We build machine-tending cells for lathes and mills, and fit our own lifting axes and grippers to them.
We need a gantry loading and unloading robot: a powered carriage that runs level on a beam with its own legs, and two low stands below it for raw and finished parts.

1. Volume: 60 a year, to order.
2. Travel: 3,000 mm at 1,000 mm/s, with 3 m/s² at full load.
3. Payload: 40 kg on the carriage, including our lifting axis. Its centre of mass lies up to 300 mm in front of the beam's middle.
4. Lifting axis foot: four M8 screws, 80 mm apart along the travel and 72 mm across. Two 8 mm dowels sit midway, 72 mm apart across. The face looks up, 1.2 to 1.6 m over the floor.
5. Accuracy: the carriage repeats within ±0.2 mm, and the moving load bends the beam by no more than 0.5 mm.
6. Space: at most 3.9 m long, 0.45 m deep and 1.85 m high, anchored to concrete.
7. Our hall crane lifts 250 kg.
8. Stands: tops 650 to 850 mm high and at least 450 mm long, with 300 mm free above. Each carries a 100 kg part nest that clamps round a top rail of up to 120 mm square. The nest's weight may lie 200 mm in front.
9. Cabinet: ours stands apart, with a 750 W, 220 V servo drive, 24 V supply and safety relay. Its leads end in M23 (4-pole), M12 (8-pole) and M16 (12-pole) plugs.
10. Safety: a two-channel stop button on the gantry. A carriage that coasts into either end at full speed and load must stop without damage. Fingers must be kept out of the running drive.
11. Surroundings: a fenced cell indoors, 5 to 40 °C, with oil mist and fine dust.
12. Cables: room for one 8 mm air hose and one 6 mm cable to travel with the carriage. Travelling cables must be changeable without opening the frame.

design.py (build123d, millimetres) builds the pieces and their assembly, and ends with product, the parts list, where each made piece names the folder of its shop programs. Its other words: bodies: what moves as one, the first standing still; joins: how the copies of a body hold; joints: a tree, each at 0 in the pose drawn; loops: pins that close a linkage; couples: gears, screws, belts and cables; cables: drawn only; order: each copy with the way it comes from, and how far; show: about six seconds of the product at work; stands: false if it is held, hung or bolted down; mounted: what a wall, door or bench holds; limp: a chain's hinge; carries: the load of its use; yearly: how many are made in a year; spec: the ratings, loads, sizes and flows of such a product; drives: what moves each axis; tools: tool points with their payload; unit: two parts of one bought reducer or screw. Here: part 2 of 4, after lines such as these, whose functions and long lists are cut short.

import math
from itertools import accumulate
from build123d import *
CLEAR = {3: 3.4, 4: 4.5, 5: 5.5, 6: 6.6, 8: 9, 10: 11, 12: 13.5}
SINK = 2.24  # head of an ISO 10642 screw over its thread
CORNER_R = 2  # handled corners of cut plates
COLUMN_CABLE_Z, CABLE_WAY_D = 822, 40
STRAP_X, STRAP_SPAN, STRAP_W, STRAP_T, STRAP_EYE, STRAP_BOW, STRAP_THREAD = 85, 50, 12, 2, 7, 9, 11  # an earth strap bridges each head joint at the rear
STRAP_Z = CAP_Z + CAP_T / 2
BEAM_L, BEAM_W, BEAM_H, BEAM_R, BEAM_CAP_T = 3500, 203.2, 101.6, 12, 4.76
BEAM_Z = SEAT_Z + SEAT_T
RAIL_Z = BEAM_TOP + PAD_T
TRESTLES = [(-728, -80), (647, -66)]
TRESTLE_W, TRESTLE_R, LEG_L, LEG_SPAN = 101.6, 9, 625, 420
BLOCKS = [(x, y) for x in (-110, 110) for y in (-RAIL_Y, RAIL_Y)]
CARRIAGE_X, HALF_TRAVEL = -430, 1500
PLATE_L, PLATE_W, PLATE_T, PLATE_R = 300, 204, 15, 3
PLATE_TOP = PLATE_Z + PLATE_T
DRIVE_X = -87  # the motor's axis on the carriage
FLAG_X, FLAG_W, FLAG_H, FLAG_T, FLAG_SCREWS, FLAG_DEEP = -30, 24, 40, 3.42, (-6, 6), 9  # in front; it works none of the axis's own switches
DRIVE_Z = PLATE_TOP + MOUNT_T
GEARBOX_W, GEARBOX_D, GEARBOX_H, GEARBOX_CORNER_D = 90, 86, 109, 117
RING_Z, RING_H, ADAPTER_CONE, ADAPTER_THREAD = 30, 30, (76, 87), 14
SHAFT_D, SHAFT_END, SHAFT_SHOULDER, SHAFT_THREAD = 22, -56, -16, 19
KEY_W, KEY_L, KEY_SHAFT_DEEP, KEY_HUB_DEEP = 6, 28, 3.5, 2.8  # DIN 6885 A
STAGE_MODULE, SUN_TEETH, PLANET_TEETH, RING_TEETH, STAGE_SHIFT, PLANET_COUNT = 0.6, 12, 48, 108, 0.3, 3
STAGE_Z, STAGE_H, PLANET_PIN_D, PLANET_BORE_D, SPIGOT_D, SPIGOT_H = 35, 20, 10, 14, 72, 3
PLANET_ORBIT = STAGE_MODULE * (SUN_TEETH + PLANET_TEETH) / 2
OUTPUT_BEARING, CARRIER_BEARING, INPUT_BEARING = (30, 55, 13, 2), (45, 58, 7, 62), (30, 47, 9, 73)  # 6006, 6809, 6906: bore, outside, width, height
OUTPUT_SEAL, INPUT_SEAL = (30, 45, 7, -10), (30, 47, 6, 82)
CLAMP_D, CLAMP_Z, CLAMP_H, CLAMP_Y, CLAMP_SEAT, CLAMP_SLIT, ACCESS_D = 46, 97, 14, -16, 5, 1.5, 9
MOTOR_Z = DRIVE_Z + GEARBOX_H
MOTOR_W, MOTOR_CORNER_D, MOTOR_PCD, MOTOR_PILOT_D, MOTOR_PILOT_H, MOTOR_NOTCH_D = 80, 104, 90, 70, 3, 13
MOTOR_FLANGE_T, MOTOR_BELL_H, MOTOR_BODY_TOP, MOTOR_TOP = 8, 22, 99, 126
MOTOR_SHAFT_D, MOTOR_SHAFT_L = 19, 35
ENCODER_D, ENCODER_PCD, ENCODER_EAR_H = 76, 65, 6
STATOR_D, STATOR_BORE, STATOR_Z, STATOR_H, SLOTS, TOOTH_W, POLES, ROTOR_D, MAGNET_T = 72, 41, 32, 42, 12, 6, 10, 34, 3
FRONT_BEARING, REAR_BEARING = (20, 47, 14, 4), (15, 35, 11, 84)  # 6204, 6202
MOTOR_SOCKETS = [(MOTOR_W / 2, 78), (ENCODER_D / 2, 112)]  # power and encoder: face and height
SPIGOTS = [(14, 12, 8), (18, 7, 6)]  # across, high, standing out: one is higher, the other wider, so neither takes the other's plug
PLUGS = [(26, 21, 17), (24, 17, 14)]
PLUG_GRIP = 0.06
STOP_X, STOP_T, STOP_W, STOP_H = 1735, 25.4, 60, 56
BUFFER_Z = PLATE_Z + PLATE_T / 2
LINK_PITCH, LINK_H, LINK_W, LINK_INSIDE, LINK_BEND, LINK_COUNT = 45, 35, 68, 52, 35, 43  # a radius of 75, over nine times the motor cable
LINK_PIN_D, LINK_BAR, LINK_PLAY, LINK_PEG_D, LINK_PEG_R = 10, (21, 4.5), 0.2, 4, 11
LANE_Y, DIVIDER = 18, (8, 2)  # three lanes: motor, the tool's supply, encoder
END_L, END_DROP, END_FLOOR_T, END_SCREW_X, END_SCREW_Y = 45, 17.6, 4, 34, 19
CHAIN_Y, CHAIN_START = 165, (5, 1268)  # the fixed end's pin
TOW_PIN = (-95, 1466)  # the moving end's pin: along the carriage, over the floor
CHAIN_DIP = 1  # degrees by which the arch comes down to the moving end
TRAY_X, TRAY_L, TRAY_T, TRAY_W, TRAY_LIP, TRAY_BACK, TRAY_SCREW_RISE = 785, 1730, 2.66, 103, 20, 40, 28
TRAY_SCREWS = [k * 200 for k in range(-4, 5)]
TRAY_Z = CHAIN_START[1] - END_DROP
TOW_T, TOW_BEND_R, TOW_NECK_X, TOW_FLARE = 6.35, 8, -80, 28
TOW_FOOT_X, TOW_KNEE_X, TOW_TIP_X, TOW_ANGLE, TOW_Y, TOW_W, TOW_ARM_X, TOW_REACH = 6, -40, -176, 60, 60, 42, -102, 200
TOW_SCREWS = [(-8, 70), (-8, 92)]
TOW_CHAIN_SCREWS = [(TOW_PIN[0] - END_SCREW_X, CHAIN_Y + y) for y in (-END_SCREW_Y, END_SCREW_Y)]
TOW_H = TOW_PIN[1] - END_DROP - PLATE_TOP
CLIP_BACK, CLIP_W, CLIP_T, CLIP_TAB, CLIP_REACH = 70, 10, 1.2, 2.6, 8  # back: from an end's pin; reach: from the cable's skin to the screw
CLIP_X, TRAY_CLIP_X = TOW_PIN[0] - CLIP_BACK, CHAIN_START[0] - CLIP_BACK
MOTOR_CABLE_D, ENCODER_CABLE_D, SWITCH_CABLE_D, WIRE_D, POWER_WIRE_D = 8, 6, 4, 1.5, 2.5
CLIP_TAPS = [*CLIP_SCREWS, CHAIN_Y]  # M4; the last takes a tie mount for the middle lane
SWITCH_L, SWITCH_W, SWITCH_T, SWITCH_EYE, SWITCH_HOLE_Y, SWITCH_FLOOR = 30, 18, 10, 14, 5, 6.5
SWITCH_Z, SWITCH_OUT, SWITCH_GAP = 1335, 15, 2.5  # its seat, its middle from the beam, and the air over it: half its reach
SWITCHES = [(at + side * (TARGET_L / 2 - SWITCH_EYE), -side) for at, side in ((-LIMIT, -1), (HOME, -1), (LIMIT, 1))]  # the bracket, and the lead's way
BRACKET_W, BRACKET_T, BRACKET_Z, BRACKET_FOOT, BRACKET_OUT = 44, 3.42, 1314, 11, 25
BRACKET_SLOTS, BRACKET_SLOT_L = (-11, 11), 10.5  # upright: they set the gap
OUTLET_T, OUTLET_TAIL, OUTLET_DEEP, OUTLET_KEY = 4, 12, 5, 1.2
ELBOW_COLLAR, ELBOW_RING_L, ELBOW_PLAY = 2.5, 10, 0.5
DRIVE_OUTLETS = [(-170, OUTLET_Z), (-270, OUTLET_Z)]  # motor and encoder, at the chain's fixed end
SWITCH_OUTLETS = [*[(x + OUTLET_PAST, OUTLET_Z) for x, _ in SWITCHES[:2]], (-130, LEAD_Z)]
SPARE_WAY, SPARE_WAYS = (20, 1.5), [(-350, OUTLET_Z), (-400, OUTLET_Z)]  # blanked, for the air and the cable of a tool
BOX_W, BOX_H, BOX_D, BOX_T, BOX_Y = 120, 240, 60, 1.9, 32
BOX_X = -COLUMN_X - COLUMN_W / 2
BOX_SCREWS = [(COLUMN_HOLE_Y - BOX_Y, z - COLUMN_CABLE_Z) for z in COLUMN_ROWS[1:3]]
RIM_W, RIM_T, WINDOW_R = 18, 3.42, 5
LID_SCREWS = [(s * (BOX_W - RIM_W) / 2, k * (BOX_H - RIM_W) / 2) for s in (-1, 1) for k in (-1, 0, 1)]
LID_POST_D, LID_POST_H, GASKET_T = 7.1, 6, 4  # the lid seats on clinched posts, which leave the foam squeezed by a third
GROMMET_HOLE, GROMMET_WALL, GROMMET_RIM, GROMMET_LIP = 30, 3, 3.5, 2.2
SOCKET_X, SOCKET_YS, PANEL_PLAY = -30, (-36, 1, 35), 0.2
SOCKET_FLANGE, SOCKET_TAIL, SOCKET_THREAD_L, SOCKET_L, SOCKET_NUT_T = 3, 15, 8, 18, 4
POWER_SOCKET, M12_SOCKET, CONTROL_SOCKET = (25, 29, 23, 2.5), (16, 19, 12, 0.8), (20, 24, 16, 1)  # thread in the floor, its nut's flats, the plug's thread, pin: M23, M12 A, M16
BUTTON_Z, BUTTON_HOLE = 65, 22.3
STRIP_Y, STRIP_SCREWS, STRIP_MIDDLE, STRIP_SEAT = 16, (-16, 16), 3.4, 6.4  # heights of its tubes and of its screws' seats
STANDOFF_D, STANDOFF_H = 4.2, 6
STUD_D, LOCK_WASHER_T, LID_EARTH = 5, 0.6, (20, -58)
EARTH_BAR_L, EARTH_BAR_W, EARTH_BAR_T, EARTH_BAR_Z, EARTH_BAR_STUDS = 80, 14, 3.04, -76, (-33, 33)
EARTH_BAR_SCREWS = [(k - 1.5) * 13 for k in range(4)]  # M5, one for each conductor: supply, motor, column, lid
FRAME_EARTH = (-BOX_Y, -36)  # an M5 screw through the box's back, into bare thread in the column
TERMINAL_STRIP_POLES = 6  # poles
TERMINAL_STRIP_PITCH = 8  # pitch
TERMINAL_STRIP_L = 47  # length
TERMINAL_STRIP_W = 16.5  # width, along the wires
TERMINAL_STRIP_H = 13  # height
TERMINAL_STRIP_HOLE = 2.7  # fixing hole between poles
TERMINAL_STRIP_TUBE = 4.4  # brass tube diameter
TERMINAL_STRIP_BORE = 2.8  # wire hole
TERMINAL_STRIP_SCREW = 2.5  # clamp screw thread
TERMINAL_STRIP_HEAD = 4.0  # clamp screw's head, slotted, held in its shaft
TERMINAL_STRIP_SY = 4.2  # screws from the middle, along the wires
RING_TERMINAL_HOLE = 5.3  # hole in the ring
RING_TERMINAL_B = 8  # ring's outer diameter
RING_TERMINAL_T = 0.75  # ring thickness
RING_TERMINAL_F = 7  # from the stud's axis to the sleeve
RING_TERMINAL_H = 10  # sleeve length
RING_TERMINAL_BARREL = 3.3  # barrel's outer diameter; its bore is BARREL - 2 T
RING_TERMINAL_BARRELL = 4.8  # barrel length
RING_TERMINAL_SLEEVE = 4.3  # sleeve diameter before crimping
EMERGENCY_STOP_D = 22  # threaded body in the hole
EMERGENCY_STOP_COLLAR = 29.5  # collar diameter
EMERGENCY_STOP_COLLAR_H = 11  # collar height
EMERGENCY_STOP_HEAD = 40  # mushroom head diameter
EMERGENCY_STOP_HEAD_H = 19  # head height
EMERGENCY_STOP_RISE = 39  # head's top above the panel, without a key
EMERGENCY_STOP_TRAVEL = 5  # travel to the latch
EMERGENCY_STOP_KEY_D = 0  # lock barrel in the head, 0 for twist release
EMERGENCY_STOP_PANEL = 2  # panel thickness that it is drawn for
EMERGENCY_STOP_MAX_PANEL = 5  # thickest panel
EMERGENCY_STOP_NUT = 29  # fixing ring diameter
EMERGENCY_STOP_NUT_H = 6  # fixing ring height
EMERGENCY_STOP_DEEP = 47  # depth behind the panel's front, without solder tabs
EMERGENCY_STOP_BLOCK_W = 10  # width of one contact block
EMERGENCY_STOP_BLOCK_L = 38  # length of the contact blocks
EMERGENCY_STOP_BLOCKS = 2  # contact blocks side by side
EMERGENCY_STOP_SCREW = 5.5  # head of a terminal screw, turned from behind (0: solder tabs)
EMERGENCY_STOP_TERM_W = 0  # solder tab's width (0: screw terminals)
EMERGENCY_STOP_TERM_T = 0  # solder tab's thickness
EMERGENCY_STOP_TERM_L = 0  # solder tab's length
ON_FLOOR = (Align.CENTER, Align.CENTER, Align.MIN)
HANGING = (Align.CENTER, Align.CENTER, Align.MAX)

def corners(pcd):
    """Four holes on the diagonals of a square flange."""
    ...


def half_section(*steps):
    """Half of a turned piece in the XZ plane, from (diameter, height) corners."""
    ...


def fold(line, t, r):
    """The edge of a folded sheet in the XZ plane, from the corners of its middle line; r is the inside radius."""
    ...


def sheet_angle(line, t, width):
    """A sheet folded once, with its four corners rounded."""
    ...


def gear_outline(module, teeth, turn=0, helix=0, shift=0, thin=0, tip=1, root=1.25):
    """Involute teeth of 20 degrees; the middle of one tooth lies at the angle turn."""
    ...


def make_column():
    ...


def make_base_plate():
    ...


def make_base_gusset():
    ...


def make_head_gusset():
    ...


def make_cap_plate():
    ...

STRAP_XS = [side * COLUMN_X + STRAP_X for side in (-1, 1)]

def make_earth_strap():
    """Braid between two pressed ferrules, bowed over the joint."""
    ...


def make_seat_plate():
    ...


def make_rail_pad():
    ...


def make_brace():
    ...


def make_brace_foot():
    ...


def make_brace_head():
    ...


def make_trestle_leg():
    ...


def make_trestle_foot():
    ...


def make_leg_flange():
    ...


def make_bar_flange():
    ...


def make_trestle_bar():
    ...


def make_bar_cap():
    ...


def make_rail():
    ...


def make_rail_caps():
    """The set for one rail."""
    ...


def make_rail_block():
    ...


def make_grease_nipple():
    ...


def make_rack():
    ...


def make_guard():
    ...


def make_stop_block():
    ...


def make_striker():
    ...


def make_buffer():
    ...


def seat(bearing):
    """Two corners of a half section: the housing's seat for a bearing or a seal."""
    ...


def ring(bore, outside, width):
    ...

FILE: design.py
def make_gearbox_adapter():
    low, recess = RING_Z + RING_H, GEARBOX_H - MOTOR_PILOT_H - 1
    with BuildPart() as adapter:
        revolve(half_section(
            (66, low - SPIGOT_H), (SPIGOT_D, low - SPIGOT_H), (SPIGOT_D, low), (GEARBOX_D, low), (GEARBOX_D, ADAPTER_CONE[0]), (GEARBOX_CORNER_D, ADAPTER_CONE[1]), (GEARBOX_CORNER_D, GEARBOX_H),
            (MOTOR_PILOT_D, GEARBOX_H), (MOTOR_PILOT_D, recess), (54, recess), (54, 88), seat(INPUT_SEAL)[1], seat(INPUT_BEARING)[0], (42, 73), (42, 71), (53, 71), (53, 69), *seat(CARRIER_BEARING)[::-1], (66, 62)))
        Box(GEARBOX_W, GEARBOX_W, GEARBOX_H, align=ON_FLOOR, mode=Mode.INTERSECT)
        with Locations(*[(x, y, GEARBOX_H) for x, y in corners(MOTOR_PCD)]):
            Hole(6 / 2, ADAPTER_THREAD)
        with Locations(Location((GEARBOX_W / 2, CLAMP_Y, CLAMP_Z), (0, 90, 0))):  # the key's way to the clamp screw
            Hole(ACCESS_D / 2, GEARBOX_W / 2 - CLAMP_SEAT)
    return adapter.part


def make_gearbox_carrier():
    top = STAGE_Z + STAGE_H
    with BuildPart() as carrier:
        revolve(half_section((0, SHAFT_END), (SHAFT_D - 2, SHAFT_END), (SHAFT_D, SHAFT_END + 1), (SHAFT_D, SHAFT_SHOULDER), (30, SHAFT_SHOULDER), (30, 15), (36, 15), (36, 26), (60, 26), (60, STAGE_Z), (0, STAGE_Z)))
        with BuildSketch(Plane.XY.offset(STAGE_Z)):  # planet pins, and the posts between them
            with PolarLocations(PLANET_ORBIT, PLANET_COUNT):
                Circle(PLANET_PIN_D / 2)
            with PolarLocations(25, PLANET_COUNT, 60):
                Circle(4.5)
        extrude(amount=STAGE_H)
        revolve(half_section((16, top), (60, top), (60, 61), (48, 61), (48, 62), (45, 62), (45, 69), (16, 69)))
        with Locations((0, 0, SHAFT_END)):
            Cylinder(8 / 2, SHAFT_THREAD, align=ON_FLOOR, mode=Mode.SUBTRACT)
        with BuildSketch(Plane.YZ.offset(SHAFT_D / 2 - KEY_SHAFT_DEEP)):
            with Locations((0, (SHAFT_END + SHAFT_SHOULDER) / 2)):
                SlotOverall(KEY_L, KEY_W, rotation=90)
        extrude(amount=KEY_W, mode=Mode.SUBTRACT)
    return carrier.part


def make_gearbox_planet():
    with BuildPart() as planet:
        extrude(gear_outline(STAGE_MODULE, PLANET_TEETH, 180 / PLANET_TEETH, shift=-STAGE_SHIFT, thin=0.04), amount=STAGE_H - 0.2)
        Hole(PLANET_BORE_D / 2)
    return planet.part


def make_gearbox_needles():
    return ring(PLANET_PIN_D, PLANET_BORE_D - 0.06, STAGE_H)


def make_gearbox_sun_shaft():
    neck, low, top = STAGE_Z + STAGE_H + 1, CLAMP_Z - CLAMP_H / 2, CLAMP_Z + CLAMP_H / 2
    floor = GEARBOX_H - MOTOR_SHAFT_L - 1
    with BuildPart() as shaft:
        extrude(Pos(0, 0, STAGE_Z + 0.5) * gear_outline(STAGE_MODULE, SUN_TEETH, shift=STAGE_SHIFT, thin=0.04), amount=neck - STAGE_Z - 0.5)
        revolve(half_section((0, neck), (12, neck), (12, 70), (34, 70), (34, 73), (30, 73), (30, low), (CLAMP_D, low), (CLAMP_D, top), (MOTOR_SHAFT_D + 2, top), (MOTOR_SHAFT_D, top - 1), (MOTOR_SHAFT_D, floor), (0, floor)))
        with Locations((0, -CLAMP_D / 2, top)):
            Box(CLAMP_SLIT, CLAMP_D, CLAMP_H + 1, align=HANGING, mode=Mode.SUBTRACT)
        with Locations(Location((CLAMP_D / 2, CLAMP_Y, CLAMP_Z), (0, 90, 0))):
            CounterBoreHole(CLEAR[5] / 2, 9 / 2, CLAMP_D / 2 - CLAMP_SEAT, depth=CLAMP_D / 2)
            Hole(5 / 2, CLAMP_D)
    return shaft.part


def make_access_plug():
    with BuildPart() as plug:
        revolve(half_section((0, -6), (ACCESS_D - 1, -6), (ACCESS_D + 0.04, -5), (ACCESS_D + 0.04, 0), (ACCESS_D + 2, 0), (ACCESS_D + 1, 1), (0, 1)))
    return plug.part


# ================================================================ motor
def motor_section():
    """The square frame, with its corners fluted for the flange screws."""
    with BuildSketch() as section:
        Rectangle(MOTOR_W, MOTOR_W)
        Circle(MOTOR_CORNER_D / 2 - 3, mode=Mode.INTERSECT)
        with PolarLocations(MOTOR_PCD / 2 + 5, 4, 45):
            SlotCenterToCenter(10, MOTOR_NOTCH_D, mode=Mode.SUBTRACT)
    return section.sketch


def socket_outline(spigot, grip=0):
    """A motor socket, keyed by one cut corner."""
    with BuildSketch() as outline:
        Rectangle(spigot[0] - grip, spigot[1] - grip)
        chamfer(outline.vertices().group_by(Axis.Y)[-1].sort_by(Axis.X)[-1], 2.5)
    return outline.sketch


def socket_plane(y, z):
    return Plane(origin=(0, y, z), x_dir=(-1, 0, 0), z_dir=(0, 1, 0))


def make_motor_flange():
    with BuildPart() as flange:
        with BuildSketch():
            Rectangle(MOTOR_W, MOTOR_W)
            Circle(MOTOR_CORNER_D / 2, mode=Mode.INTERSECT)
            with Locations(*corners(MOTOR_PCD)):
                Circle(CLEAR[6] / 2, mode=Mode.SUBTRACT)
        extrude(amount=MOTOR_FLANGE_T)
        extrude(motor_section(), amount=MOTOR_BELL_H)
        Cylinder(MOTOR_PILOT_D / 2 - 0.015, MOTOR_PILOT_H, align=HANGING)
        revolve(half_section((0, -MOTOR_PILOT_H), (21, -MOTOR_PILOT_H), (21, 3), (41, 3), (41, 4), *seat(FRONT_BEARING), (68, 18), (68, MOTOR_BELL_H), (0, MOTOR_BELL_H)), mode=Mode.SUBTRACT)
    return flange.part


def make_motor_housing():
    with BuildPart() as housing:
        extrude(Pos(0, 0, MOTOR_BELL_H) * motor_section(), amount=MOTOR_BODY_TOP - MOTOR_BELL_H)
        revolve(half_section((0, MOTOR_BELL_H), (STATOR_D, MOTOR_BELL_H), (STATOR_D, 84), *seat(REAR_BEARING), (30, 95), (30, 96), (12, 96), (12, MOTOR_BODY_TOP), (0, MOTOR_BODY_TOP)), mode=Mode.SUBTRACT)
        with Locations(*[(x, y, MOTOR_BODY_TOP) for x, y in corners(ENCODER_PCD)]):
            Hole(3 / 2, 8)
        extrude(socket_plane(*MOTOR_SOCKETS[0]) * socket_outline(SPIGOTS[0]), amount=SPIGOTS[0][2])
    return housing.part


def make_motor_stator():
    with BuildPart() as stator:
        with BuildSketch(Plane.XY.offset(STATOR_Z)):
            Circle(STATOR_D / 2)
            Circle(STATOR_D / 2 - 3, mode=Mode.SUBTRACT)
            Circle(STATOR_BORE / 2 + 2)
            with PolarLocations(STATOR_BORE / 2 + 1, SLOTS, 180 / SLOTS):
                Rectangle(4, 2, mode=Mode.SUBTRACT)
            with PolarLocations((STATOR_D + STATOR_BORE) / 4, SLOTS):
                Rectangle((STATOR_D - STATOR_BORE) / 2 - 2, TOOTH_W)
            Circle(STATOR_BORE / 2, mode=Mode.SUBTRACT)
        extrude(amount=STATOR_H)
    return stator.part


def make_motor_windings():
    with BuildPart() as coils:
        with Locations((0, 0, STATOR_Z + STATOR_H / 2)):
            with PolarLocations(27.5, SLOTS):
                Box(9, TOOTH_W + 5.6, STATOR_H + 12)
                Box(9, TOOTH_W, STATOR_H, mode=Mode.SUBTRACT)
    return coils.part


def make_motor_rotor():
    end, top = -MOTOR_SHAFT_L, STATOR_Z + STATOR_H
    with BuildPart() as rotor:
        revolve(half_section((0, end), (MOTOR_SHAFT_D - 2, end), (MOTOR_SHAFT_D, end + 1), (MOTOR_SHAFT_D, 0), (20, 0), (20, 18), (25, 18), (25, STATOR_Z), (ROTOR_D, STATOR_Z), (ROTOR_D, top),
                             (19, top), (19, 84), (15, 84), (15, 95), (9, 95), (9, 108), (0, 108)))
    return rotor.part


def make_motor_magnets():
    with BuildPart() as magnets:
        with BuildSketch(Plane.XY.offset(STATOR_Z)):
            Circle(ROTOR_D / 2 + MAGNET_T)
            Circle(ROTOR_D / 2, mode=Mode.SUBTRACT)
            with PolarLocations(ROTOR_D / 2, POLES):
                Rectangle(3 * MAGNET_T, 1.5, mode=Mode.SUBTRACT)
        extrude(amount=STATOR_H)
    return magnets.part


def make_encoder_disc():
    with BuildPart() as disc:
        revolve(half_section((9, 101), (15, 101), (15, 107), (32, 107), (32, 108), (9, 108)))
    return disc.part


def make_encoder_board():
    with BuildPart() as board:
        with Locations((0, 0, 112)):
            Cylinder(24, 1.6, align=ON_FLOOR)
            with PolarLocations(21, 3, 30):
                Cylinder(2, 112 - MOTOR_BODY_TOP, align=HANGING)
            with Locations((13, 0)):
                Box(6, 8, 3, align=HANGING)  # read head
            with Locations((-4, -4, 1.6)):
                Box(10, 10, 1.5, align=ON_FLOOR)
            with Locations((0, 17, 1.6)):
                Box(12, 5, 4, align=ON_FLOOR)
    return board.part


def make_encoder_cap():
    face, height = MOTOR_SOCKETS[1]
    with BuildPart() as cap:
        with Locations((0, 0, MOTOR_BODY_TOP)):
            Cylinder(ENCODER_D / 2, MOTOR_TOP - MOTOR_BODY_TOP, align=ON_FLOOR)
            fillet(cap.edges().group_by(Axis.Z)[-1], 2.5)
            Cylinder(26, MOTOR_TOP - MOTOR_BODY_TOP - 2.5, align=ON_FLOOR, mode=Mode.SUBTRACT)
        with BuildSketch(Plane.XY.offset(MOTOR_BODY_TOP + ENCODER_EAR_H)):  # flutes for its screws
            with PolarLocations(ENCODER_PCD / 2 + 5, 4, 45):
                SlotCenterToCenter(10, 8)
        extrude(amount=MOTOR_TOP, mode=Mode.SUBTRACT)
        with Locations(*[(x, y, MOTOR_TOP) for x, y in corners(ENCODER_PCD)]):
            Hole(CLEAR[3] / 2)
        with Locations(socket_plane(face, height)):
            Box(*PLUGS[1][:2], 4, align=HANGING)
        extrude(socket_plane(face, height) * socket_outline(SPIGOTS[1]), amount=SPIGOTS[1][2])
    return cap.part


def servo_plug(size, spigot, cable_d):
    with BuildPart() as plug:
        Box(*size, align=ON_FLOOR)
        fillet(plug.edges().filter_by(Axis.X).group_by(Axis.Z)[-1], 5)
        with BuildSketch(Plane.YZ.offset(size[0] / 2)):  # the cable's sleeve
            with Locations((0, size[2] / 2)):
                Circle(cable_d / 2 + 2)
        extrude(amount=10)
        extrude(socket_outline(spigot, PLUG_GRIP), amount=spigot[2], mode=Mode.SUBTRACT)
    return plug.part


def make_motor_plug():
    return servo_plug(PLUGS[0], SPIGOTS[0], MOTOR_CABLE_D)


def make_encoder_plug():
    return servo_plug(PLUGS[1], SPIGOTS[1], ENCODER_CABLE_D)


# ================================================================ drag chain
LINK_CHEEK = (LINK_W - LINK_INSIDE - 2 * LINK_PLAY) / 4
LINK_OUTER = Plane.XZ.offset(LINK_W / 2 - LINK_CHEEK)
LINK_INNER = Plane.XZ.offset(LINK_INSIDE / 2)


def link_sweep(*angles):
    """The room that a neighbouring link takes about a pin, at those angles."""
    with BuildSketch() as room:
        for angle in angles:
            with Locations(Rot(0, 0, angle) * Pos(LINK_PITCH / 2, 0)):
                SlotCenterToCenter(LINK_PITCH, LINK_H + 3 * LINK_PLAY)
    return room.sketch


def peg_track():
    """The blind track in an outer cheek, in which the previous link's peg limits the bend both ways."""
    with BuildSketch() as track:
        SlotArc(CenterArc((0, 0), LINK_PEG_R, -LINK_BEND, LINK_BEND), LINK_PEG_D + 2 * LINK_PLAY)
    return track.sketch


def end_cheek():
    with BuildSketch() as cheek:
        Circle(LINK_H / 2)
        Polygon((0, -END_DROP), (END_L, -END_DROP), (END_L, 0), (0, LINK_H / 2), align=None)
    return cheek.sketch


def make_chain_link():
    with BuildPart() as link:
        for plane, pin, angles in ((LINK_OUTER, LINK_PITCH, (0, LINK_BEND)), (LINK_INNER, 0, (180, 180 - LINK_BEND))):
            with BuildSketch(plane):
                with Locations((LINK_PITCH / 2, 0)):
                    SlotCenterToCenter(LINK_PITCH, LINK_H)
                with Locations((pin, 0)):
                    add(link_sweep(*angles), mode=Mode.SUBTRACT)
            extrude(amount=LINK_CHEEK)
        with BuildSketch(LINK_INNER):  # the pin, and the web between the cheeks
            with Locations((LINK_PITCH, 0)):
                Circle(LINK_PIN_D / 2)
            with Locations((LINK_PITCH / 2, 0)):
                Rectangle(8, LINK_H)
        extrude(amount=2 * LINK_CHEEK)
        with BuildSketch(LINK_INNER):
            with Locations((LINK_PITCH + LINK_PEG_R, 0)):
                Circle(LINK_PEG_D / 2)
        extrude(amount=1.5 * LINK_CHEEK)
        with Locations(LINK_OUTER):
            Hole(LINK_PIN_D / 2 + LINK_PLAY / 2, LINK_CHEEK)
        extrude(LINK_OUTER * peg_track(), amount=LINK_CHEEK / 2, mode=Mode.SUBTRACT)
        mirror(about=Plane.XZ)
        with Locations(*[(LINK_PITCH / 2, 0, side * (LINK_H - LINK_BAR[1]) / 2) for side in (-1, 1)]):
            Box(LINK_BAR[0], LINK_INSIDE, LINK_BAR[1])
        with Locations(*[(LINK_PITCH / 2, side * LANE_Y / 2, 0) for side in (-1, 1)]):
            Box(*DIVIDER, LINK_H)
    return link.part


def make_chain_fixed_end():
    """Its floor lies toward +x; the first link hangs on its pins."""
    with BuildPart() as end:
        extrude(LINK_INNER * end_cheek(), amount=LINK_CHEEK)
        with Locations(LINK_INNER):
            Cylinder(LINK_PIN_D / 2, 2 * LINK_CHEEK, align=ON_FLOOR)
            with Locations((-LINK_PEG_R, 0)):
                Cylinder(LINK_PEG_D / 2, 1.5 * LINK_CHEEK, align=ON_FLOOR)
        mirror(about=Plane.XZ)
        with Locations((END_L, 0, -END_DROP)):
            Box(END_L / 2, LINK_INSIDE, END_FLOOR_T, align=(Align.MAX, Align.CENTER, Align.MIN))
        with Locations((END_SCREW_X, -END_SCREW_Y), (END_SCREW_X, END_SCREW_Y)):
            Hole(CLEAR[5] / 2)
    return end.part


def make_chain_moving_end():
    """Its floor lies toward +x; it swivels on the last link's pins."""
    with BuildPart() as end:
        extrude(LINK_OUTER * end_cheek(), amount=LINK_CHEEK)
        with Locations(LINK_OUTER):
            Hole(LINK_PIN_D / 2 + LINK_PLAY / 2, LINK_CHEEK)
        extrude(LINK_OUTER * Rot(0, 0, LINK_BEND / 2) * peg_track(), amount=LINK_CHEEK / 2, mode=Mode.SUBTRACT)
        mirror(about=Plane.XZ)
        with Locations((END_L, 0, -END_DROP)):
            Box(END_L / 2, LINK_W, END_FLOOR_T, align=(Align.MAX, Align.CENTER, Align.MIN))
        with Locations((END_SCREW_X, -END_SCREW_Y), (END_SCREW_X, END_SCREW_Y)):
            Hole(CLEAR[5] / 2)
    return end.part


def chain_headings(flat, slope):
    """Each link's heading: flat links lie in the tray, the next ones bend to their stops, and the rest arch from that slope to the moving end."""
    arch = LINK_COUNT - flat - 180 / LINK_BEND
    return [min(max(0, (k + 1 - flat) * LINK_BEND), 180 + CHAIN_DIP - slope * min(1, (LINK_COUNT - 1 - k) / arch)) for k in range(LINK_COUNT)]


def chain_pins(headings):
    steps = [(LINK_PITCH * math.cos(math.radians(a)), LINK_PITCH * math.sin(math.radians(a))) for a in headings]
    return list(accumulate(steps, lambda p, s: (p[0] + s[0], p[1] + s[1]), initial=CHAIN_START))


def zero_of(rising, low, high):
    for _ in range(30):
        middle = (low + high) / 2
        low, high = (middle, high) if rising(middle) < 0 else (low, middle)
    return middle


def chain_lay(flat):
    """The headings with so many links in the tray, and the carriage's place that goes with them."""
    headings = chain_headings(flat, zero_of(lambda slope: chain_pins(chain_headings(flat, slope))[-1][1] - TOW_PIN[1], 0, 60))
    return headings, chain_pins(headings)[-1][0] - TOW_PIN[0]


def chain_bends(headings):
    return [b - a for a, b in zip([0, *headings], headings)]


CHAIN_FLAT = zero_of(lambda flat: chain_lay(flat)[1] - CARRIAGE_X, 0, LINK_COUNT - 6)
HEADINGS = chain_lay(CHAIN_FLAT)[0]
PINS = chain_pins(HEADINGS)

TRAY_LINE = [(TRAY_T / 2, TRAY_BACK), (TRAY_T / 2, -TRAY_T / 2), (TRAY_W, -TRAY_T / 2), (TRAY_W, TRAY_LIP)]
TRAY_TAPS = [(y - BEAM_W / 2, TRAY_X - TRAY_CLIP_X) for y in CLIP_TAPS]
TOW_CLIP_TAPS = [(CLIP_X, y) for y in CLIP_TAPS]
TOW_LINE = [(TOW_TIP_X, TOW_H - TOW_T / 2), (TOW_KNEE_X - (TOW_H - TOW_T) / math.tan(math.radians(TOW_ANGLE)), TOW_H - TOW_T / 2), (TOW_KNEE_X, TOW_T / 2), (TOW_FOOT_X, TOW_T / 2)]


def make_chain_tray():
    with BuildPart() as tray:
        extrude(fold(TRAY_LINE, TRAY_T, TRAY_T), amount=TRAY_L / 2, both=True)
        with Locations(*[Location((0, y, TRAY_SCREW_RISE), (0, 90, 0)) for y in TRAY_SCREWS]):
            Hole(CLEAR[6] / 2, 2 * TRAY_T)
        with Locations(*[(CHAIN_Y + y - BEAM_W / 2, TRAY_X - CHAIN_START[0] + END_SCREW_X) for y in (-END_SCREW_Y, END_SCREW_Y)]):
            Hole(CLEAR[5] / 2, 2 * TRAY_T)
        with Locations(*TRAY_TAPS):
            Hole(4 / 2, 2 * TRAY_T)
    return tray.part


def make_tow_bracket():
    edge = TOW_Y + TOW_W
    with BuildPart() as bracket:
        extrude(fold(TOW_LINE, TOW_T, TOW_BEND_R), amount=TOW_REACH, dir=(0, 1, 0))
        with BuildSketch() as plan:
            Polygon((TOW_FOOT_X, TOW_Y), (TOW_FOOT_X, edge), (TOW_NECK_X, edge), (TOW_ARM_X, edge + TOW_FLARE), (TOW_ARM_X, TOW_REACH),
                    (TOW_TIP_X, TOW_REACH), (TOW_TIP_X, edge + TOW_FLARE), (TOW_NECK_X, TOW_Y), align=None)
            fillet(plan.vertices(), 5)
            for d, holes in ((CLEAR[5], TOW_SCREWS), (5, TOW_CHAIN_SCREWS), (4, TOW_CLIP_TAPS)):
                with Locations(*holes):
                    Circle(d / 2, mode=Mode.SUBTRACT)
        extrude(amount=TOW_H, mode=Mode.INTERSECT)
    return bracket.part


def p_clip(d):
    with BuildPart() as clip:
        with BuildSketch(Plane.XZ):
            with Locations((0, d / 2 + CLIP_T)):
                Circle(d / 2 + CLIP_T)
            Rectangle(d / 2 + CLIP_REACH + CLIP_W / 2, CLIP_TAB, align=Align.MIN)
            with Locations((0, d / 2 + CLIP_T)):
                Circle(d / 2, mode=Mode.SUBTRACT)
        extrude(amount=CLIP_W / 2, both=True)
        fillet(clip.edges().filter_by(Axis.Z).group_by(Axis.X)[-1], 0.4 * CLIP_W)
        with Locations((d / 2 + CLIP_REACH, 0)):
            Hole(4.4 / 2)
    return clip.part


# ================================================================ switches, outlets and connector box
BRACKET_RISE = SWITCH_Z - BRACKET_Z
BRACKET_LINE = [(-BRACKET_FOOT, BRACKET_T / 2), (BRACKET_RISE - BRACKET_T / 2, BRACKET_T / 2), (BRACKET_RISE - BRACKET_T / 2, BRACKET_OUT)]
BRACKET_TAPS = [(BRACKET_RISE, 0, SWITCH_OUT + z) for z in (-SWITCH_HOLE_Y, SWITCH_HOLE_Y)]
BOX_LINE = [(-BOX_D, (BOX_T - BOX_H) / 2), (-BOX_T / 2, (BOX_T - BOX_H) / 2), (-BOX_T / 2, (BOX_H - BOX_T) / 2), (-BOX_D, (BOX_H - BOX_T) / 2)]
EARTH_STUDS = [(y, EARTH_BAR_Z) for y in EARTH_BAR_STUDS]
STANDOFFS = [(STRIP_Y + y, 0) for y in STRIP_SCREWS]


def make_switch_bracket():
    with BuildPart() as bracket:
        add(sheet_angle(BRACKET_LINE, BRACKET_T, BRACKET_W))
        with BuildSketch():
            with Locations(*[(0, y) for y in BRACKET_SLOTS]):
                SlotOverall(BRACKET_SLOT_L, CLEAR[5])
        extrude(amount=BRACKET_T, mode=Mode.SUBTRACT)
        with Locations(*[Location(at, (0, 90, 0)) for at in BRACKET_TAPS]):
            Hole(3 / 2, BRACKET_T)
    return bracket.part


def make_switch():
    """It lies on its back; its eye is at -x and its lead leaves at +x."""
    with BuildPart() as switch:
        with Locations((6 - SWITCH_L / 2, 0)):
            Box(SWITCH_L, SWITCH_W, SWITCH_T, align=ON_FLOOR)
        fillet(switch.edges().filter_by(Axis.Z), 1.5)
        with Locations((0, -SWITCH_HOLE_Y, SWITCH_T), (0, SWITCH_HOLE_Y, SWITCH_T)):
            CounterBoreHole(CLEAR[3] / 2, 3, SWITCH_T - SWITCH_FLOOR)
        with Locations((-SWITCH_EYE, 0, SWITCH_T)):
            Hole(6.5, 0.2)
        with Locations(Location((6, 0, SWITCH_T / 2), (0, 90, 0))):
            Cylinder(3, 5, align=ON_FLOOR)
    return switch.part


def outlet(thread, _, flats, mate):
    """A sealed socket that screws into the beam's wall."""
    with BuildPart() as socket:
        with BuildSketch():
            RegularPolygon(flats / 2, 6, major_radius=False)
        extrude(amount=OUTLET_T)
        Cylinder(thread / 2, OUTLET_TAIL, align=HANGING)
        with Locations((0, 0, OUTLET_T)):
            Hole(mate / 2, OUTLET_T + OUTLET_DEEP)
        with Locations((0, mate / 2, -OUTLET_DEEP)):
            Box(OUTLET_KEY, 2 * OUTLET_KEY, OUTLET_KEY, align=ON_FLOOR)
    return socket.part


def elbow_plug(mate, _, body, bend, arm):
    """Its ring draws its collar down into the outlet; the cable leaves at +x."""
    collar, shoulder = ELBOW_COLLAR - OUTLET_DEEP, OUTLET_T + ELBOW_RING_L + 2 * ELBOW_PLAY
    with BuildPart() as plug:
        revolve(half_section((0, -OUTLET_DEEP), (mate - 1.2, -OUTLET_DEEP), (mate - 1.2, collar), (mate - 3, collar), (mate - 3, shoulder), (body, shoulder), (body, bend + body / 2), (0, bend + body / 2)))
        fillet(plug.edges().group_by(Axis.Z)[-1], body / 10)
        with BuildSketch(Plane.YZ):
            with Locations((0, bend)):
                Circle(0.38 * body)
        extrude(amount=arm)
        chamfer(plug.edges().group_by(Axis.X)[-1], 1.5)
        with Locations((0, mate / 2, -OUTLET_DEEP)):
            Box(OUTLET_KEY + 0.2, 2 * OUTLET_KEY + 0.2, OUTLET_KEY + 0.2, align=ON_FLOOR, mode=Mode.SUBTRACT)
    return plug.part


def elbow_ring(mate, grip, *_):
    low, high = OUTLET_T + ELBOW_PLAY, OUTLET_T + ELBOW_PLAY + ELBOW_RING_L
    with BuildPart() as piece:
        revolve(half_section((mate - 2.8, ELBOW_COLLAR - OUTLET_DEEP), (mate, ELBOW_COLLAR - OUTLET_DEEP), (mate, low), (grip, low), (grip, high), (mate - 2.8, high)))
    return piece.part


def make_blanking_plug():
    with BuildPart() as plug:
        revolve(half_section((0, -8), (SPARE_WAY[0], -8), (SPARE_WAY[0], 0), (24, 0), (24, 2.5), (22, 3.5), (0, 3.5)))
        with Locations((0, 0, 3.5)):
            Box(16, 2, 2.5, align=HANGING, mode=Mode.SUBTRACT)
    return plug.part


def make_connector_box():
    with BuildPart() as box:
        extrude(fold(BOX_LINE, BOX_T, BOX_T), amount=BOX_W / 2 - BOX_T, both=True)
        with BuildSketch(Plane.YZ):  # the back
            for d, places in ((CLEAR[8], BOX_SCREWS), (GROMMET_HOLE, [(-BOX_Y, 0)]), (STANDOFF_D, STANDOFFS), (STUD_D, EARTH_STUDS), (CLEAR[5], [FRAME_EARTH])):
                with Locations(*places):
                    Circle(d / 2)
        extrude(amount=-BOX_T, mode=Mode.SUBTRACT)
        with BuildSketch(Plane.XY.offset(-BOX_H / 2)):  # the floor
            for y, (d, *_) in zip(SOCKET_YS, (POWER_SOCKET, M12_SOCKET, CONTROL_SOCKET)):
                with Locations((SOCKET_X, y)):
                    Circle((d + PANEL_PLAY) / 2)
        extrude(amount=BOX_T, mode=Mode.SUBTRACT)
    return box.part


def make_box_side():
    with BuildPart() as side:
        with BuildSketch() as outline:
            Rectangle(BOX_D, BOX_H, align=(Align.MAX, Align.CENTER))
            fillet(outline.vertices().group_by(Axis.X)[-1], 2 * BOX_T)
        extrude(amount=BOX_T)
    return side.part


def box_border(t):
    with BuildPart() as border:
        with BuildSketch():
            RectangleRounded(BOX_W, BOX_H, CORNER_R / 2)
            RectangleRounded(BOX_W - 2 * RIM_W, BOX_H - 2 * RIM_W, WINDOW_R, mode=Mode.SUBTRACT)
            with Locations(*LID_SCREWS):
                Circle(LID_POST_D / 2, mode=Mode.SUBTRACT)
        extrude(amount=t)
    return border.part


def make_box_rim():
    return box_border(RIM_T)


def make_lid_gasket():
    """As cut, before the lid squeezes it."""
    return box_border(GASKET_T)


def make_box_lid():
    with BuildPart() as lid:
        with BuildSketch():
            RectangleRounded(BOX_W, BOX_H, CORNER_R)
        extrude(amount=BOX_T)
        with Locations(*LID_SCREWS):
            Hole(CLEAR[4] / 2)
        with Locations((0, BUTTON_Z)):
            Hole(BUTTON_HOLE / 2)
        with Locations(LID_EARTH):
            Hole(STUD_D / 2)
    return lid.part


def make_earth_bar():
    with BuildPart() as bar:
        with BuildSketch():
            RectangleRounded(EARTH_BAR_L, EARTH_BAR_W, CORNER_R)
        extrude(amount=EARTH_BAR_T)
        with Locations(*[(x, 0) for x in EARTH_BAR_STUDS]):
            Hole(CLEAR[5] / 2)
        with Locations(*[(x, 0) for x in EARTH_BAR_SCREWS]):
            Hole(5 / 2)
    return bar.part

def rubber_grommet(hole, panel, pierced=()):
    """Open, or closed by a skin that is pierced for each cable and seals on it."""
    top, low, bore, rim = GROMMET_LIP, -panel - GROMMET_LIP, hole - 2 * GROMMET_WALL, hole + 2 * GROMMET_RIM
    with BuildPart() as grommet:
        revolve(half_section((bore, low), (rim, low), (rim, -panel), (hole, -panel), (hole, 0), (rim, 0), (rim, top), (bore, top)))
        fillet(grommet.edges().group_by(Axis.Z)[0] + grommet.edges().group_by(Axis.Z)[-1], 0.8)
        if pierced:
            with BuildSketch():
                Circle(bore / 2)
                for y, z, d in pierced:
                    with Locations((-y, z)):
                        Circle(d / 2, mode=Mode.SUBTRACT)
            extrude(amount=-panel)
    return grommet.part


def pin_spots(rings):
    return [(r * math.cos(turn), r * math.sin(turn)) for r, count in rings for turn in (math.pi * (2 * k + 1) / count for k in range(count))]


def panel_socket(thread, flats, mate, pin, rings):
    """Its sealed flange lies inside the panel, under z = 0, and its joints lie in a shroud behind that; shrouded pins, with a key."""
    flange, floor, bore = flats + 2, SOCKET_THREAD_L - 2, mate - 3
    with BuildPart() as socket:
        revolve(half_section((0, -SOCKET_TAIL), (thread, -SOCKET_TAIL), (thread, -SOCKET_FLANGE), (flange, -SOCKET_FLANGE), (flange, 0), (thread, 0), (thread, SOCKET_THREAD_L),
                             (mate, SOCKET_THREAD_L), (mate, SOCKET_L), (bore, SOCKET_L), (bore, floor), (0, floor)))
        with BuildSketch(Plane.XY.offset(floor)):
            with Locations(*pin_spots(rings)):
                Circle(pin / 2)
            with Locations((bore / 2, 0)):
                Rectangle(OUTLET_KEY, OUTLET_KEY)
        extrude(amount=SOCKET_L - floor - 2)
    return socket.part


def make_terminal_strip_housing():
    mid = 1.2 + TERMINAL_STRIP_TUBE / 2
    with BuildPart() as housing:
        with BuildSketch():
            Rectangle(TERMINAL_STRIP_L - 2, TERMINAL_STRIP_HOLE + 2.4)  # the web that joins the poles
        extrude(amount=2.5)
        with GridLocations(TERMINAL_STRIP_PITCH, 1, TERMINAL_STRIP_POLES, 1):
            Box(TERMINAL_STRIP_PITCH - 1, TERMINAL_STRIP_W, mid + TERMINAL_STRIP_TUBE / 2 + 0.8, align=(Align.CENTER, Align.CENTER, Align.MIN))
            with Locations((0, -TERMINAL_STRIP_SY), (0, TERMINAL_STRIP_SY)):
                Cylinder(TERMINAL_STRIP_HEAD / 2 + 1.05, TERMINAL_STRIP_H, align=(Align.CENTER, Align.CENTER, Align.MIN))
        with GridLocations(TERMINAL_STRIP_PITCH, 1, TERMINAL_STRIP_POLES - 1, 1):
            Cylinder(TERMINAL_STRIP_HOLE / 2, 3 * TERMINAL_STRIP_H, mode=Mode.SUBTRACT)  # for the fixing screws, whose heads sit between the towers
        with GridLocations(TERMINAL_STRIP_PITCH, 1, TERMINAL_STRIP_POLES, 1):
            with Locations(Location((0, 0, mid), (90, 0, 0))):
                Cylinder(TERMINAL_STRIP_TUBE / 2 + 0.03, TERMINAL_STRIP_W + 1, mode=Mode.SUBTRACT)
            with Locations((0, -TERMINAL_STRIP_SY, mid), (0, TERMINAL_STRIP_SY, mid)):
                Cylinder(TERMINAL_STRIP_SCREW / 2 + 0.5, TERMINAL_STRIP_H, align=(Align.CENTER, Align.CENTER, Align.MIN), mode=Mode.SUBTRACT)
            with Locations((0, -TERMINAL_STRIP_SY, mid + TERMINAL_STRIP_TUBE / 2), (0, TERMINAL_STRIP_SY, mid + TERMINAL_STRIP_TUBE / 2)):
                Cylinder(TERMINAL_STRIP_HEAD / 2 + 0.25, TERMINAL_STRIP_H, align=(Align.CENTER, Align.CENTER, Align.MIN), mode=Mode.SUBTRACT)  # room for the head to come down
    return housing.part


def make_terminal_strip_tubes():
    with BuildPart() as tubes:
        with GridLocations(TERMINAL_STRIP_PITCH, 1, TERMINAL_STRIP_POLES, 1):
            with Locations(Location((0, 0, 1.2 + TERMINAL_STRIP_TUBE / 2), (90, 0, 0))):
                Cylinder(TERMINAL_STRIP_TUBE / 2, TERMINAL_STRIP_W - 4)
                Cylinder(TERMINAL_STRIP_BORE / 2, TERMINAL_STRIP_W, mode=Mode.SUBTRACT)
            with Locations((0, -TERMINAL_STRIP_SY, 1.2 + TERMINAL_STRIP_TUBE / 2), (0, TERMINAL_STRIP_SY, 1.2 + TERMINAL_STRIP_TUBE / 2)):
                Cylinder(TERMINAL_STRIP_SCREW / 2 + 0.03, TERMINAL_STRIP_H, align=(Align.CENTER, Align.CENTER, Align.MIN), mode=Mode.SUBTRACT)
    return tubes.part


def make_terminal_strip_screws():
    tip = 1.2 + TERMINAL_STRIP_TUBE / 2 + TERMINAL_STRIP_BORE / 2
    with BuildPart() as screws:
        with GridLocations(TERMINAL_STRIP_PITCH, 1, TERMINAL_STRIP_POLES, 1):
            with Locations((0, -TERMINAL_STRIP_SY, tip), (0, TERMINAL_STRIP_SY, tip)):
                Cylinder(TERMINAL_STRIP_SCREW / 2, TERMINAL_STRIP_H - 1.5 - tip, align=(Align.CENTER, Align.CENTER, Align.MIN))
            with Locations((0, -TERMINAL_STRIP_SY, TERMINAL_STRIP_H - 1.5), (0, TERMINAL_STRIP_SY, TERMINAL_STRIP_H - 1.5)):
                Cylinder(TERMINAL_STRIP_HEAD / 2, 0.7 * TERMINAL_STRIP_SCREW, align=(Align.CENTER, Align.CENTER, Align.MAX))
                Box(TERMINAL_STRIP_HEAD + 1, 0.8, 1.8, mode=Mode.SUBTRACT)
    return screws.part


def make_ring_terminal_terminal():
    with BuildPart() as terminal:
        with BuildSketch():
            Circle(RING_TERMINAL_B / 2)
            with Locations((RING_TERMINAL_F / 2 - 0.1, 0)):
                Rectangle(RING_TERMINAL_F - 0.2, 0.85 * RING_TERMINAL_BARREL)  # the neck, which runs into the barrel
            Circle(RING_TERMINAL_HOLE / 2, mode=Mode.SUBTRACT)
        extrude(amount=RING_TERMINAL_T)
        with BuildSketch(Plane.YZ.offset(RING_TERMINAL_F - 0.8)):
            with Locations((0, RING_TERMINAL_BARREL / 2)):
                Circle(RING_TERMINAL_BARREL / 2)
                Circle(RING_TERMINAL_BARREL / 2 - RING_TERMINAL_T, mode=Mode.SUBTRACT)
        extrude(amount=RING_TERMINAL_BARRELL)
    return terminal.part


def make_ring_terminal_sleeve():
    with BuildPart() as sleeve:
        with BuildSketch(Plane.YZ.offset(RING_TERMINAL_F)):
            with Locations((0, RING_TERMINAL_BARREL / 2)):
                Circle(RING_TERMINAL_SLEEVE / 2)
                Circle(RING_TERMINAL_BARREL / 2 + 0.03, mode=Mode.SUBTRACT)
        extrude(amount=RING_TERMINAL_H)
        fillet(sleeve.edges().filter_by(GeomType.CIRCLE).group_by(Axis.X)[-1].sort_by(SortBy.RADIUS)[-1], 0.2)
    return sleeve.part


def make_emergency_stop_body():
    with BuildPart() as body:
        Cylinder(EMERGENCY_STOP_COLLAR / 2, EMERGENCY_STOP_COLLAR_H, align=(Align.CENTER, Align.CENTER, Align.MIN))
        fillet(body.edges().group_by(Axis.Z)[-1], 1.2)
        Cylinder(EMERGENCY_STOP_D / 2, EMERGENCY_STOP_MAX_PANEL + EMERGENCY_STOP_NUT_H + 2, rotation=(180, 0, 0), align=(Align.CENTER, Align.CENTER, Align.MIN))
        with Locations((0, 0, EMERGENCY_STOP_COLLAR_H)):
            Cylinder(0.41 * EMERGENCY_STOP_D + 0.15, 2 * EMERGENCY_STOP_TRAVEL + 2, mode=Mode.SUBTRACT)  # the head's stem slides here
    return body.part


def make_emergency_stop_head():
    with BuildPart() as head:
        with Locations((0, 0, EMERGENCY_STOP_RISE - EMERGENCY_STOP_HEAD_H / 2)):
            Cylinder(EMERGENCY_STOP_HEAD / 2, EMERGENCY_STOP_HEAD_H)
        fillet(head.edges().group_by(Axis.Z)[-1], 0.5 * EMERGENCY_STOP_HEAD_H)
        fillet(head.edges().group_by(Axis.Z)[0], 1.5)
        with Locations((0, 0, EMERGENCY_STOP_COLLAR_H - 0.8)):
            Cylinder(0.41 * EMERGENCY_STOP_D, EMERGENCY_STOP_RISE - EMERGENCY_STOP_COLLAR_H - 2, align=(Align.CENTER, Align.CENTER, Align.MIN))
        if EMERGENCY_STOP_KEY_D:
            with Locations((0, 0, EMERGENCY_STOP_RISE - 1)):
                Cylinder(EMERGENCY_STOP_KEY_D / 2, 5, align=(Align.CENTER, Align.CENTER, Align.MIN))
            with Locations((0, 0, EMERGENCY_STOP_RISE + 4)):
                Box(2, 0.55 * EMERGENCY_STOP_KEY_D, 6, mode=Mode.SUBTRACT)  # keyway
        else:
            with BuildSketch(Plane.XY.offset(EMERGENCY_STOP_RISE)):  # arrows that show the way to turn
                for a in (0, 120, 240):
                    SlotArc(CenterArc((0, 0), 0.19 * EMERGENCY_STOP_HEAD, a, 60), 0.035 * EMERGENCY_STOP_HEAD)
                    with Locations(Location((0.19 * EMERGENCY_STOP_HEAD * math.cos(math.radians(a)), 0.19 * EMERGENCY_STOP_HEAD * math.sin(math.radians(a)), 0), (0, 0, a + 30))):
                        RegularPolygon(0.07 * EMERGENCY_STOP_HEAD, 3)
            extrude(amount=-0.7, mode=Mode.SUBTRACT)
    return head.part


def make_emergency_stop_nut():
    with BuildPart() as nut:
        with Locations((0, 0, -EMERGENCY_STOP_PANEL - EMERGENCY_STOP_NUT_H / 2)):
            Cylinder(EMERGENCY_STOP_NUT / 2, EMERGENCY_STOP_NUT_H)
            with PolarLocations(EMERGENCY_STOP_NUT / 2, 12):
                Cylinder(0.05 * EMERGENCY_STOP_NUT, EMERGENCY_STOP_NUT_H, mode=Mode.SUBTRACT)
            Cylinder(EMERGENCY_STOP_D / 2, EMERGENCY_STOP_NUT_H, mode=Mode.SUBTRACT)
    return nut.part


def make_emergency_stop_contacts():
    top = -EMERGENCY_STOP_MAX_PANEL - EMERGENCY_STOP_NUT_H - 2
    with BuildPart() as contacts:
        with Locations((0, 0, top - 3)):
            Box(EMERGENCY_STOP_COLLAR, EMERGENCY_STOP_COLLAR, 6)  # coupling on the body's end
        fillet(contacts.edges().filter_by(Axis.Z), 2)
        with Locations((0, 0, (top - 6 - EMERGENCY_STOP_DEEP) / 2)):
            with GridLocations(EMERGENCY_STOP_BLOCK_W, 0, EMERGENCY_STOP_BLOCKS, 1):
                Box(EMERGENCY_STOP_BLOCK_W - 0.3, EMERGENCY_STOP_BLOCK_L, EMERGENCY_STOP_DEEP + top - 6)
        if EMERGENCY_STOP_SCREW:
            with GridLocations(EMERGENCY_STOP_BLOCK_W, EMERGENCY_STOP_BLOCK_L, EMERGENCY_STOP_BLOCKS, 2):
                with Locations((0, 0, 8 - EMERGENCY_STOP_DEEP)):
                    Box(4.5, 12, 4.5, mode=Mode.SUBTRACT)  # the wire goes in at the block's end
            with GridLocations(EMERGENCY_STOP_BLOCK_W, EMERGENCY_STOP_BLOCK_L - 10, EMERGENCY_STOP_BLOCKS, 2):
                with Locations((0, 0, -EMERGENCY_STOP_DEEP)):
                    Cylinder(EMERGENCY_STOP_SCREW / 2 + 0.5, 6, mode=Mode.SUBTRACT)
                with Locations((0, 0, 2.2 - EMERGENCY_STOP_DEEP)):
                    Cylinder(EMERGENCY_STOP_SCREW / 2, 2.4)  # terminal screw, sunk
                with Locations((0, 0, 1 - EMERGENCY_STOP_DEEP)):
                    Box(EMERGENCY_STOP_SCREW, 1, 1.6, mode=Mode.SUBTRACT)
        else:
            with Locations((0, 0, -EMERGENCY_STOP_DEEP - EMERGENCY_STOP_TERM_L / 2)):
                with GridLocations(EMERGENCY_STOP_BLOCK_W, EMERGENCY_STOP_BLOCK_L - 1.6 * EMERGENCY_STOP_TERM_W, EMERGENCY_STOP_BLOCKS, 2):
                    Box(EMERGENCY_STOP_TERM_W, EMERGENCY_STOP_TERM_T, EMERGENCY_STOP_TERM_L)
    return contacts.part


# ================================================================ standard fasteners
KEY_FLATS = {2.5: 2, 3: 2.5, 4: 3, 5: 4, 6: 5, 8: 6, 10: 8}
LOW_KEY_FLATS = {4: 2.5, 5: 3, 6: 4, 8: 5, 12: 8}
CAP_HEAD = {2.5: 4.5, 3: 5.5, 4: 7, 5: 8.5, 6: 10, 8: 13, 10: 16}
BUTTON_HEAD = {4: (7.6, 2.2), 5: (9.5, 2.75), 6: (10.5, 3.3), 8: (14, 4.4)}
HEXAGON = {5: (8, 4.7), 6: (10, 5.2)}
NYLON_COLLAR = {5: (7.5, 6.2), 6: (9.4, 7)}  # across, and the nut's whole height


def socket_screw(d, length, head, flats, deep):
    top = head[-1][1]
    with BuildPart() as screw:
        revolve(half_section((0, -length), (0.8 * d, -length), (d, 0.1 * d - length), *head, (0, top)))
        with BuildSketch(Plane.XY.offset(top)):
            RegularPolygon(flats / 2, 6, major_radius=False)
        extrude(amount=-deep, mode=Mode.SUBTRACT)
    return screw.part


def cap_screw(d, length):
    head = CAP_HEAD[d]
    return socket_screw(d, length, [(d, 0), (head, 0), (head, 0.9 * d), (head - 0.2 * d, d)], KEY_FLATS[d], 0.55 * d)


def button_screw(d, length):
    head, height = BUTTON_HEAD[d]
    return socket_screw(d, length, [(d, 0), (head, 0), (head, 0.15 * height), (0.8 * head, 0.65 * height), (0.45 * head, height)], LOW_KEY_FLATS[d], 0.6 * height)


def sunk_screw(d, length):
    return socket_screw(d, length, [(d, (d - SINK * d) / 2), (SINK * d, 0)], LOW_KEY_FLATS[d], 0.4 * d)


def hexagon_bolt(d, length):
    with BuildPart() as bolt:
        revolve(half_section((0, -length), (0.8 * d, -length), (d, 0.1 * d - length), (d, 0), (0, 0)))
        with BuildSketch():
            RegularPolygon(HEXAGON[d][0] / 2, 6, major_radius=False)
        extrude(amount=2 * d / 3)
    return bolt.part


def nut(d, flats, height):
    with BuildPart() as piece:
        with BuildSketch():
            RegularPolygon(flats / 2, 6, major_radius=False)
            Circle(d / 2, mode=Mode.SUBTRACT)
        extrude(amount=height)
    return piece.part


def nylon_nut(d):
    (_, height), (collar, top) = HEXAGON[d], NYLON_COLLAR[d]
    with BuildPart() as piece:
        add(nut(d, *HEXAGON[d]))
        revolve(half_section((d, height), (collar, height), (collar, top - 0.6), (0.85 * collar, top), (d, top)))
    return piece.part


def dowel(d, length):
    with BuildPart() as pin:
        Cylinder(d / 2, length, align=ON_FLOOR)
        chamfer(pin.edges().filter_by(GeomType.CIRCLE), 0.1 * d)
    return pin.part


def make_earth_stud():
    with BuildPart() as stud:
        revolve(half_section((0, 0), (STUD_D, 0), (STUD_D, 15.4), (3.8, 16), (0, 16)))
    return stud.part


def make_toothed_washer():
    with BuildPart() as washer:
        with BuildSketch():
            Circle(10 / 2)
            Circle(5.3 / 2, mode=Mode.SUBTRACT)
            with PolarLocations(10 / 2, 11):
                Rectangle(2.4, 0.7, mode=Mode.SUBTRACT)
        extrude(amount=LOCK_WASHER_T)
    return washer.part


# ================================================================ places
def facing(origin, z, x=None):
    """A place whose z axis points that way."""
    return Plane(origin=origin, x_dir=x, z_dir=z).location


SIDES = (-1, 1)  # far, near
UP, DOWN, FRONT, REAR, FAR, NEAR = (0, 0, 1), (0, 0, -1), (0, -1, 0), (0, 1, 0), (-1, 0, 0), (1, 0, 0)
LEGS = [(x + side * LEG_SPAN / 2, y) for x, y in TRESTLES for side in SIDES]
HALVES = [Rot(0, 0, 0), Rot(0, 0, 180)]  # the far half as drawn, the near half turned about
CARRIAGE = Pos(CARRIAGE_X, 0, 0)
AXIS_X = CARRIAGE_X + DRIVE_X
GEARBOX, MOTOR = Pos(AXIS_X, 0, DRIVE_Z), Pos(AXIS_X, 0, MOTOR_Z)
PLANETS = [GEARBOX * Rot(0, 0, k * 360 / PLANET_COUNT) * Pos(PLANET_ORBIT, 0, STAGE_Z) for k in range(PLANET_COUNT)]
BLOCK_PLACES = [Location((CARRIAGE_X + x, y, RAIL_Z), (0, 0, 0 if x > 0 else 180)) for x, y in BLOCKS]
BUFFER_PLACES = [half * facing((STOP_T / 2 - STOP_X, 0, BUFFER_Z), NEAR) for half in HALVES]
STRIKER_PLACES = [CARRIAGE * half * facing((-PLATE_L / 2, 0, BUFFER_Z), FAR, REAR) for half in HALVES]
BEAM_ENDS = [half * facing((-BEAM_L / 2, 0, BEAM_Z + BEAM_H / 2), FAR, REAR) for half in HALVES]
COVER_FACE = BEAM_ENDS[0] * Pos(0, 0, 2 * BEAM_CAP_T)
FLAG = CARRIAGE * facing((FLAG_X, -PLATE_W / 2, BUFFER_Z), FRONT, NEAR)
TARGET = CARRIAGE * facing((0, PLATE_W / 2, BUFFER_Z), REAR, UP)
SWITCH_PLACES = [facing((x, BEAM_W / 2 + SWITCH_OUT, SWITCH_Z), UP, (way, 0, 0)) for x, way in SWITCHES]
CHAIN_ENDS = [Location((x, CHAIN_Y, z), (0, 0, 180)) for x, z in (PINS[0], (CARRIAGE_X + TOW_PIN[0], TOW_PIN[1]))]
TOW_TOP = PLATE_TOP + TOW_H
CLIP_SEATS = [(CARRIAGE_X + CLIP_X, TOW_TOP), (TRAY_CLIP_X, TRAY_Z)]  # at the moving and at the fixed end
TRAY_SEATS = [facing((TRAY_X + x, BEAM_W / 2 + TRAY_T, TRAY_Z + TRAY_SCREW_RISE), REAR) for x in TRAY_SCREWS]
STRAP_SEATS = [facing((x, BEAM_W / 2, STRAP_Z + z), REAR) for x in STRAP_XS for z in (0, STRAP_SPAN)]
DRIVE_OUTLET_PLACES = [facing((x, BEAM_W / 2, z), REAR, NEAR) for x, z in DRIVE_OUTLETS]
SWITCH_OUTLET_PLACES = [facing((x, BEAM_W / 2, z), REAR, arm) for (x, z), arm in zip(SWITCH_OUTLETS, (UP, UP, NEAR))]
BOX = Pos(BOX_X, BOX_Y, COLUMN_CABLE_Z)
BOX_BACK = BOX * facing((-BOX_T, 0, 0), FAR, FRONT)  # inside; its x runs to the front
RIM = BOX * facing((-BOX_D, 0, 0), FAR, FRONT)
LID = RIM * Pos(0, 0, LID_POST_H)
BUTTON = LID * Pos(0, BUTTON_Z, BOX_T) * Rot(0, 0, 90)
SOCKETS = [BOX * facing((SOCKET_X, y, BOX_T - BOX_H / 2), DOWN, REAR) for y in SOCKET_YS]
STRIP = BOX_BACK * Pos(-STRIP_Y, 0, STANDOFF_H - BOX_T)
EARTH_BAR = BOX_BACK * Pos(0, EARTH_BAR_Z, HEXAGON[5][1])
STUD_PLACES = [*[BOX * facing((-BOX_T, *at), FAR, UP) for at in EARTH_STUDS], LID * facing(LID_EARTH, DOWN, REAR)]  # two for the bar, one in the lid
STUD_TOPS = [place * Pos(0, 0, HEXAGON[5][1] + t) for place, t in zip(STUD_PLACES, (EARTH_BAR_T, EARTH_BAR_T, RING_TERMINAL_T))]
FRAME_EARTH_PLACE = BOX * facing((-BOX_T, *FRAME_EARTH), FAR, REAR)
BAR_LUGS = [EARTH_BAR * Location((-y, 0, EARTH_BAR_T), (0, 0, 90)) for y in EARTH_BAR_SCREWS]
LUG_PLACES = [*BAR_LUGS, STUD_PLACES[2] * Pos(0, 0, HEXAGON[5][1]), FRAME_EARTH_PLACE * Pos(0, 0, LOCK_WASHER_T)]  # the bar's four, lid, column
WASHER_T = 1.6  # M6 and M8

if __name__ == "__main__":
    column, base_plate, base_gusset, head_gusset, cap_plate = make_column(), make_base_plate(), make_base_gusset(), make_head_gusset(), make_cap_plate()
    seat_plate, rail_pad, strap, brace, brace_foot, brace_head = make_seat_plate(), make_rail_pad(), make_earth_strap(), make_brace(), make_brace_foot(), make_brace_head()
    leg, foot, leg_flange, bar_flange, bar, bar_cap = make_trestle_leg(), make_trestle_foot(), make_leg_flange(), make_bar_flange(), make_trestle_bar(), make_bar_cap()
    rail, rail_block, nipple, rack_bar, link, planet, needles = make_rail(), make_rail_block(), make_grease_nipple(), make_rack(), make_chain_link(), make_gearbox_planet(), make_gearbox_needles()
    stop_block, buffer, striker, guard, bracket, switch = make_stop_block(), make_buffer(), make_striker(), make_guard(), make_switch_bracket(), make_switch()
    rail_caps, blank, box_side, lid_post = make_rail_caps(), make_blanking_plug(), make_box_side(), ring(4, LID_POST_D, LID_POST_H)
    motor_clip, encoder_clip, lead_clip = p_clip(MOTOR_CABLE_D), p_clip(ENCODER_CABLE_D), p_clip(SWITCH_CABLE_D)
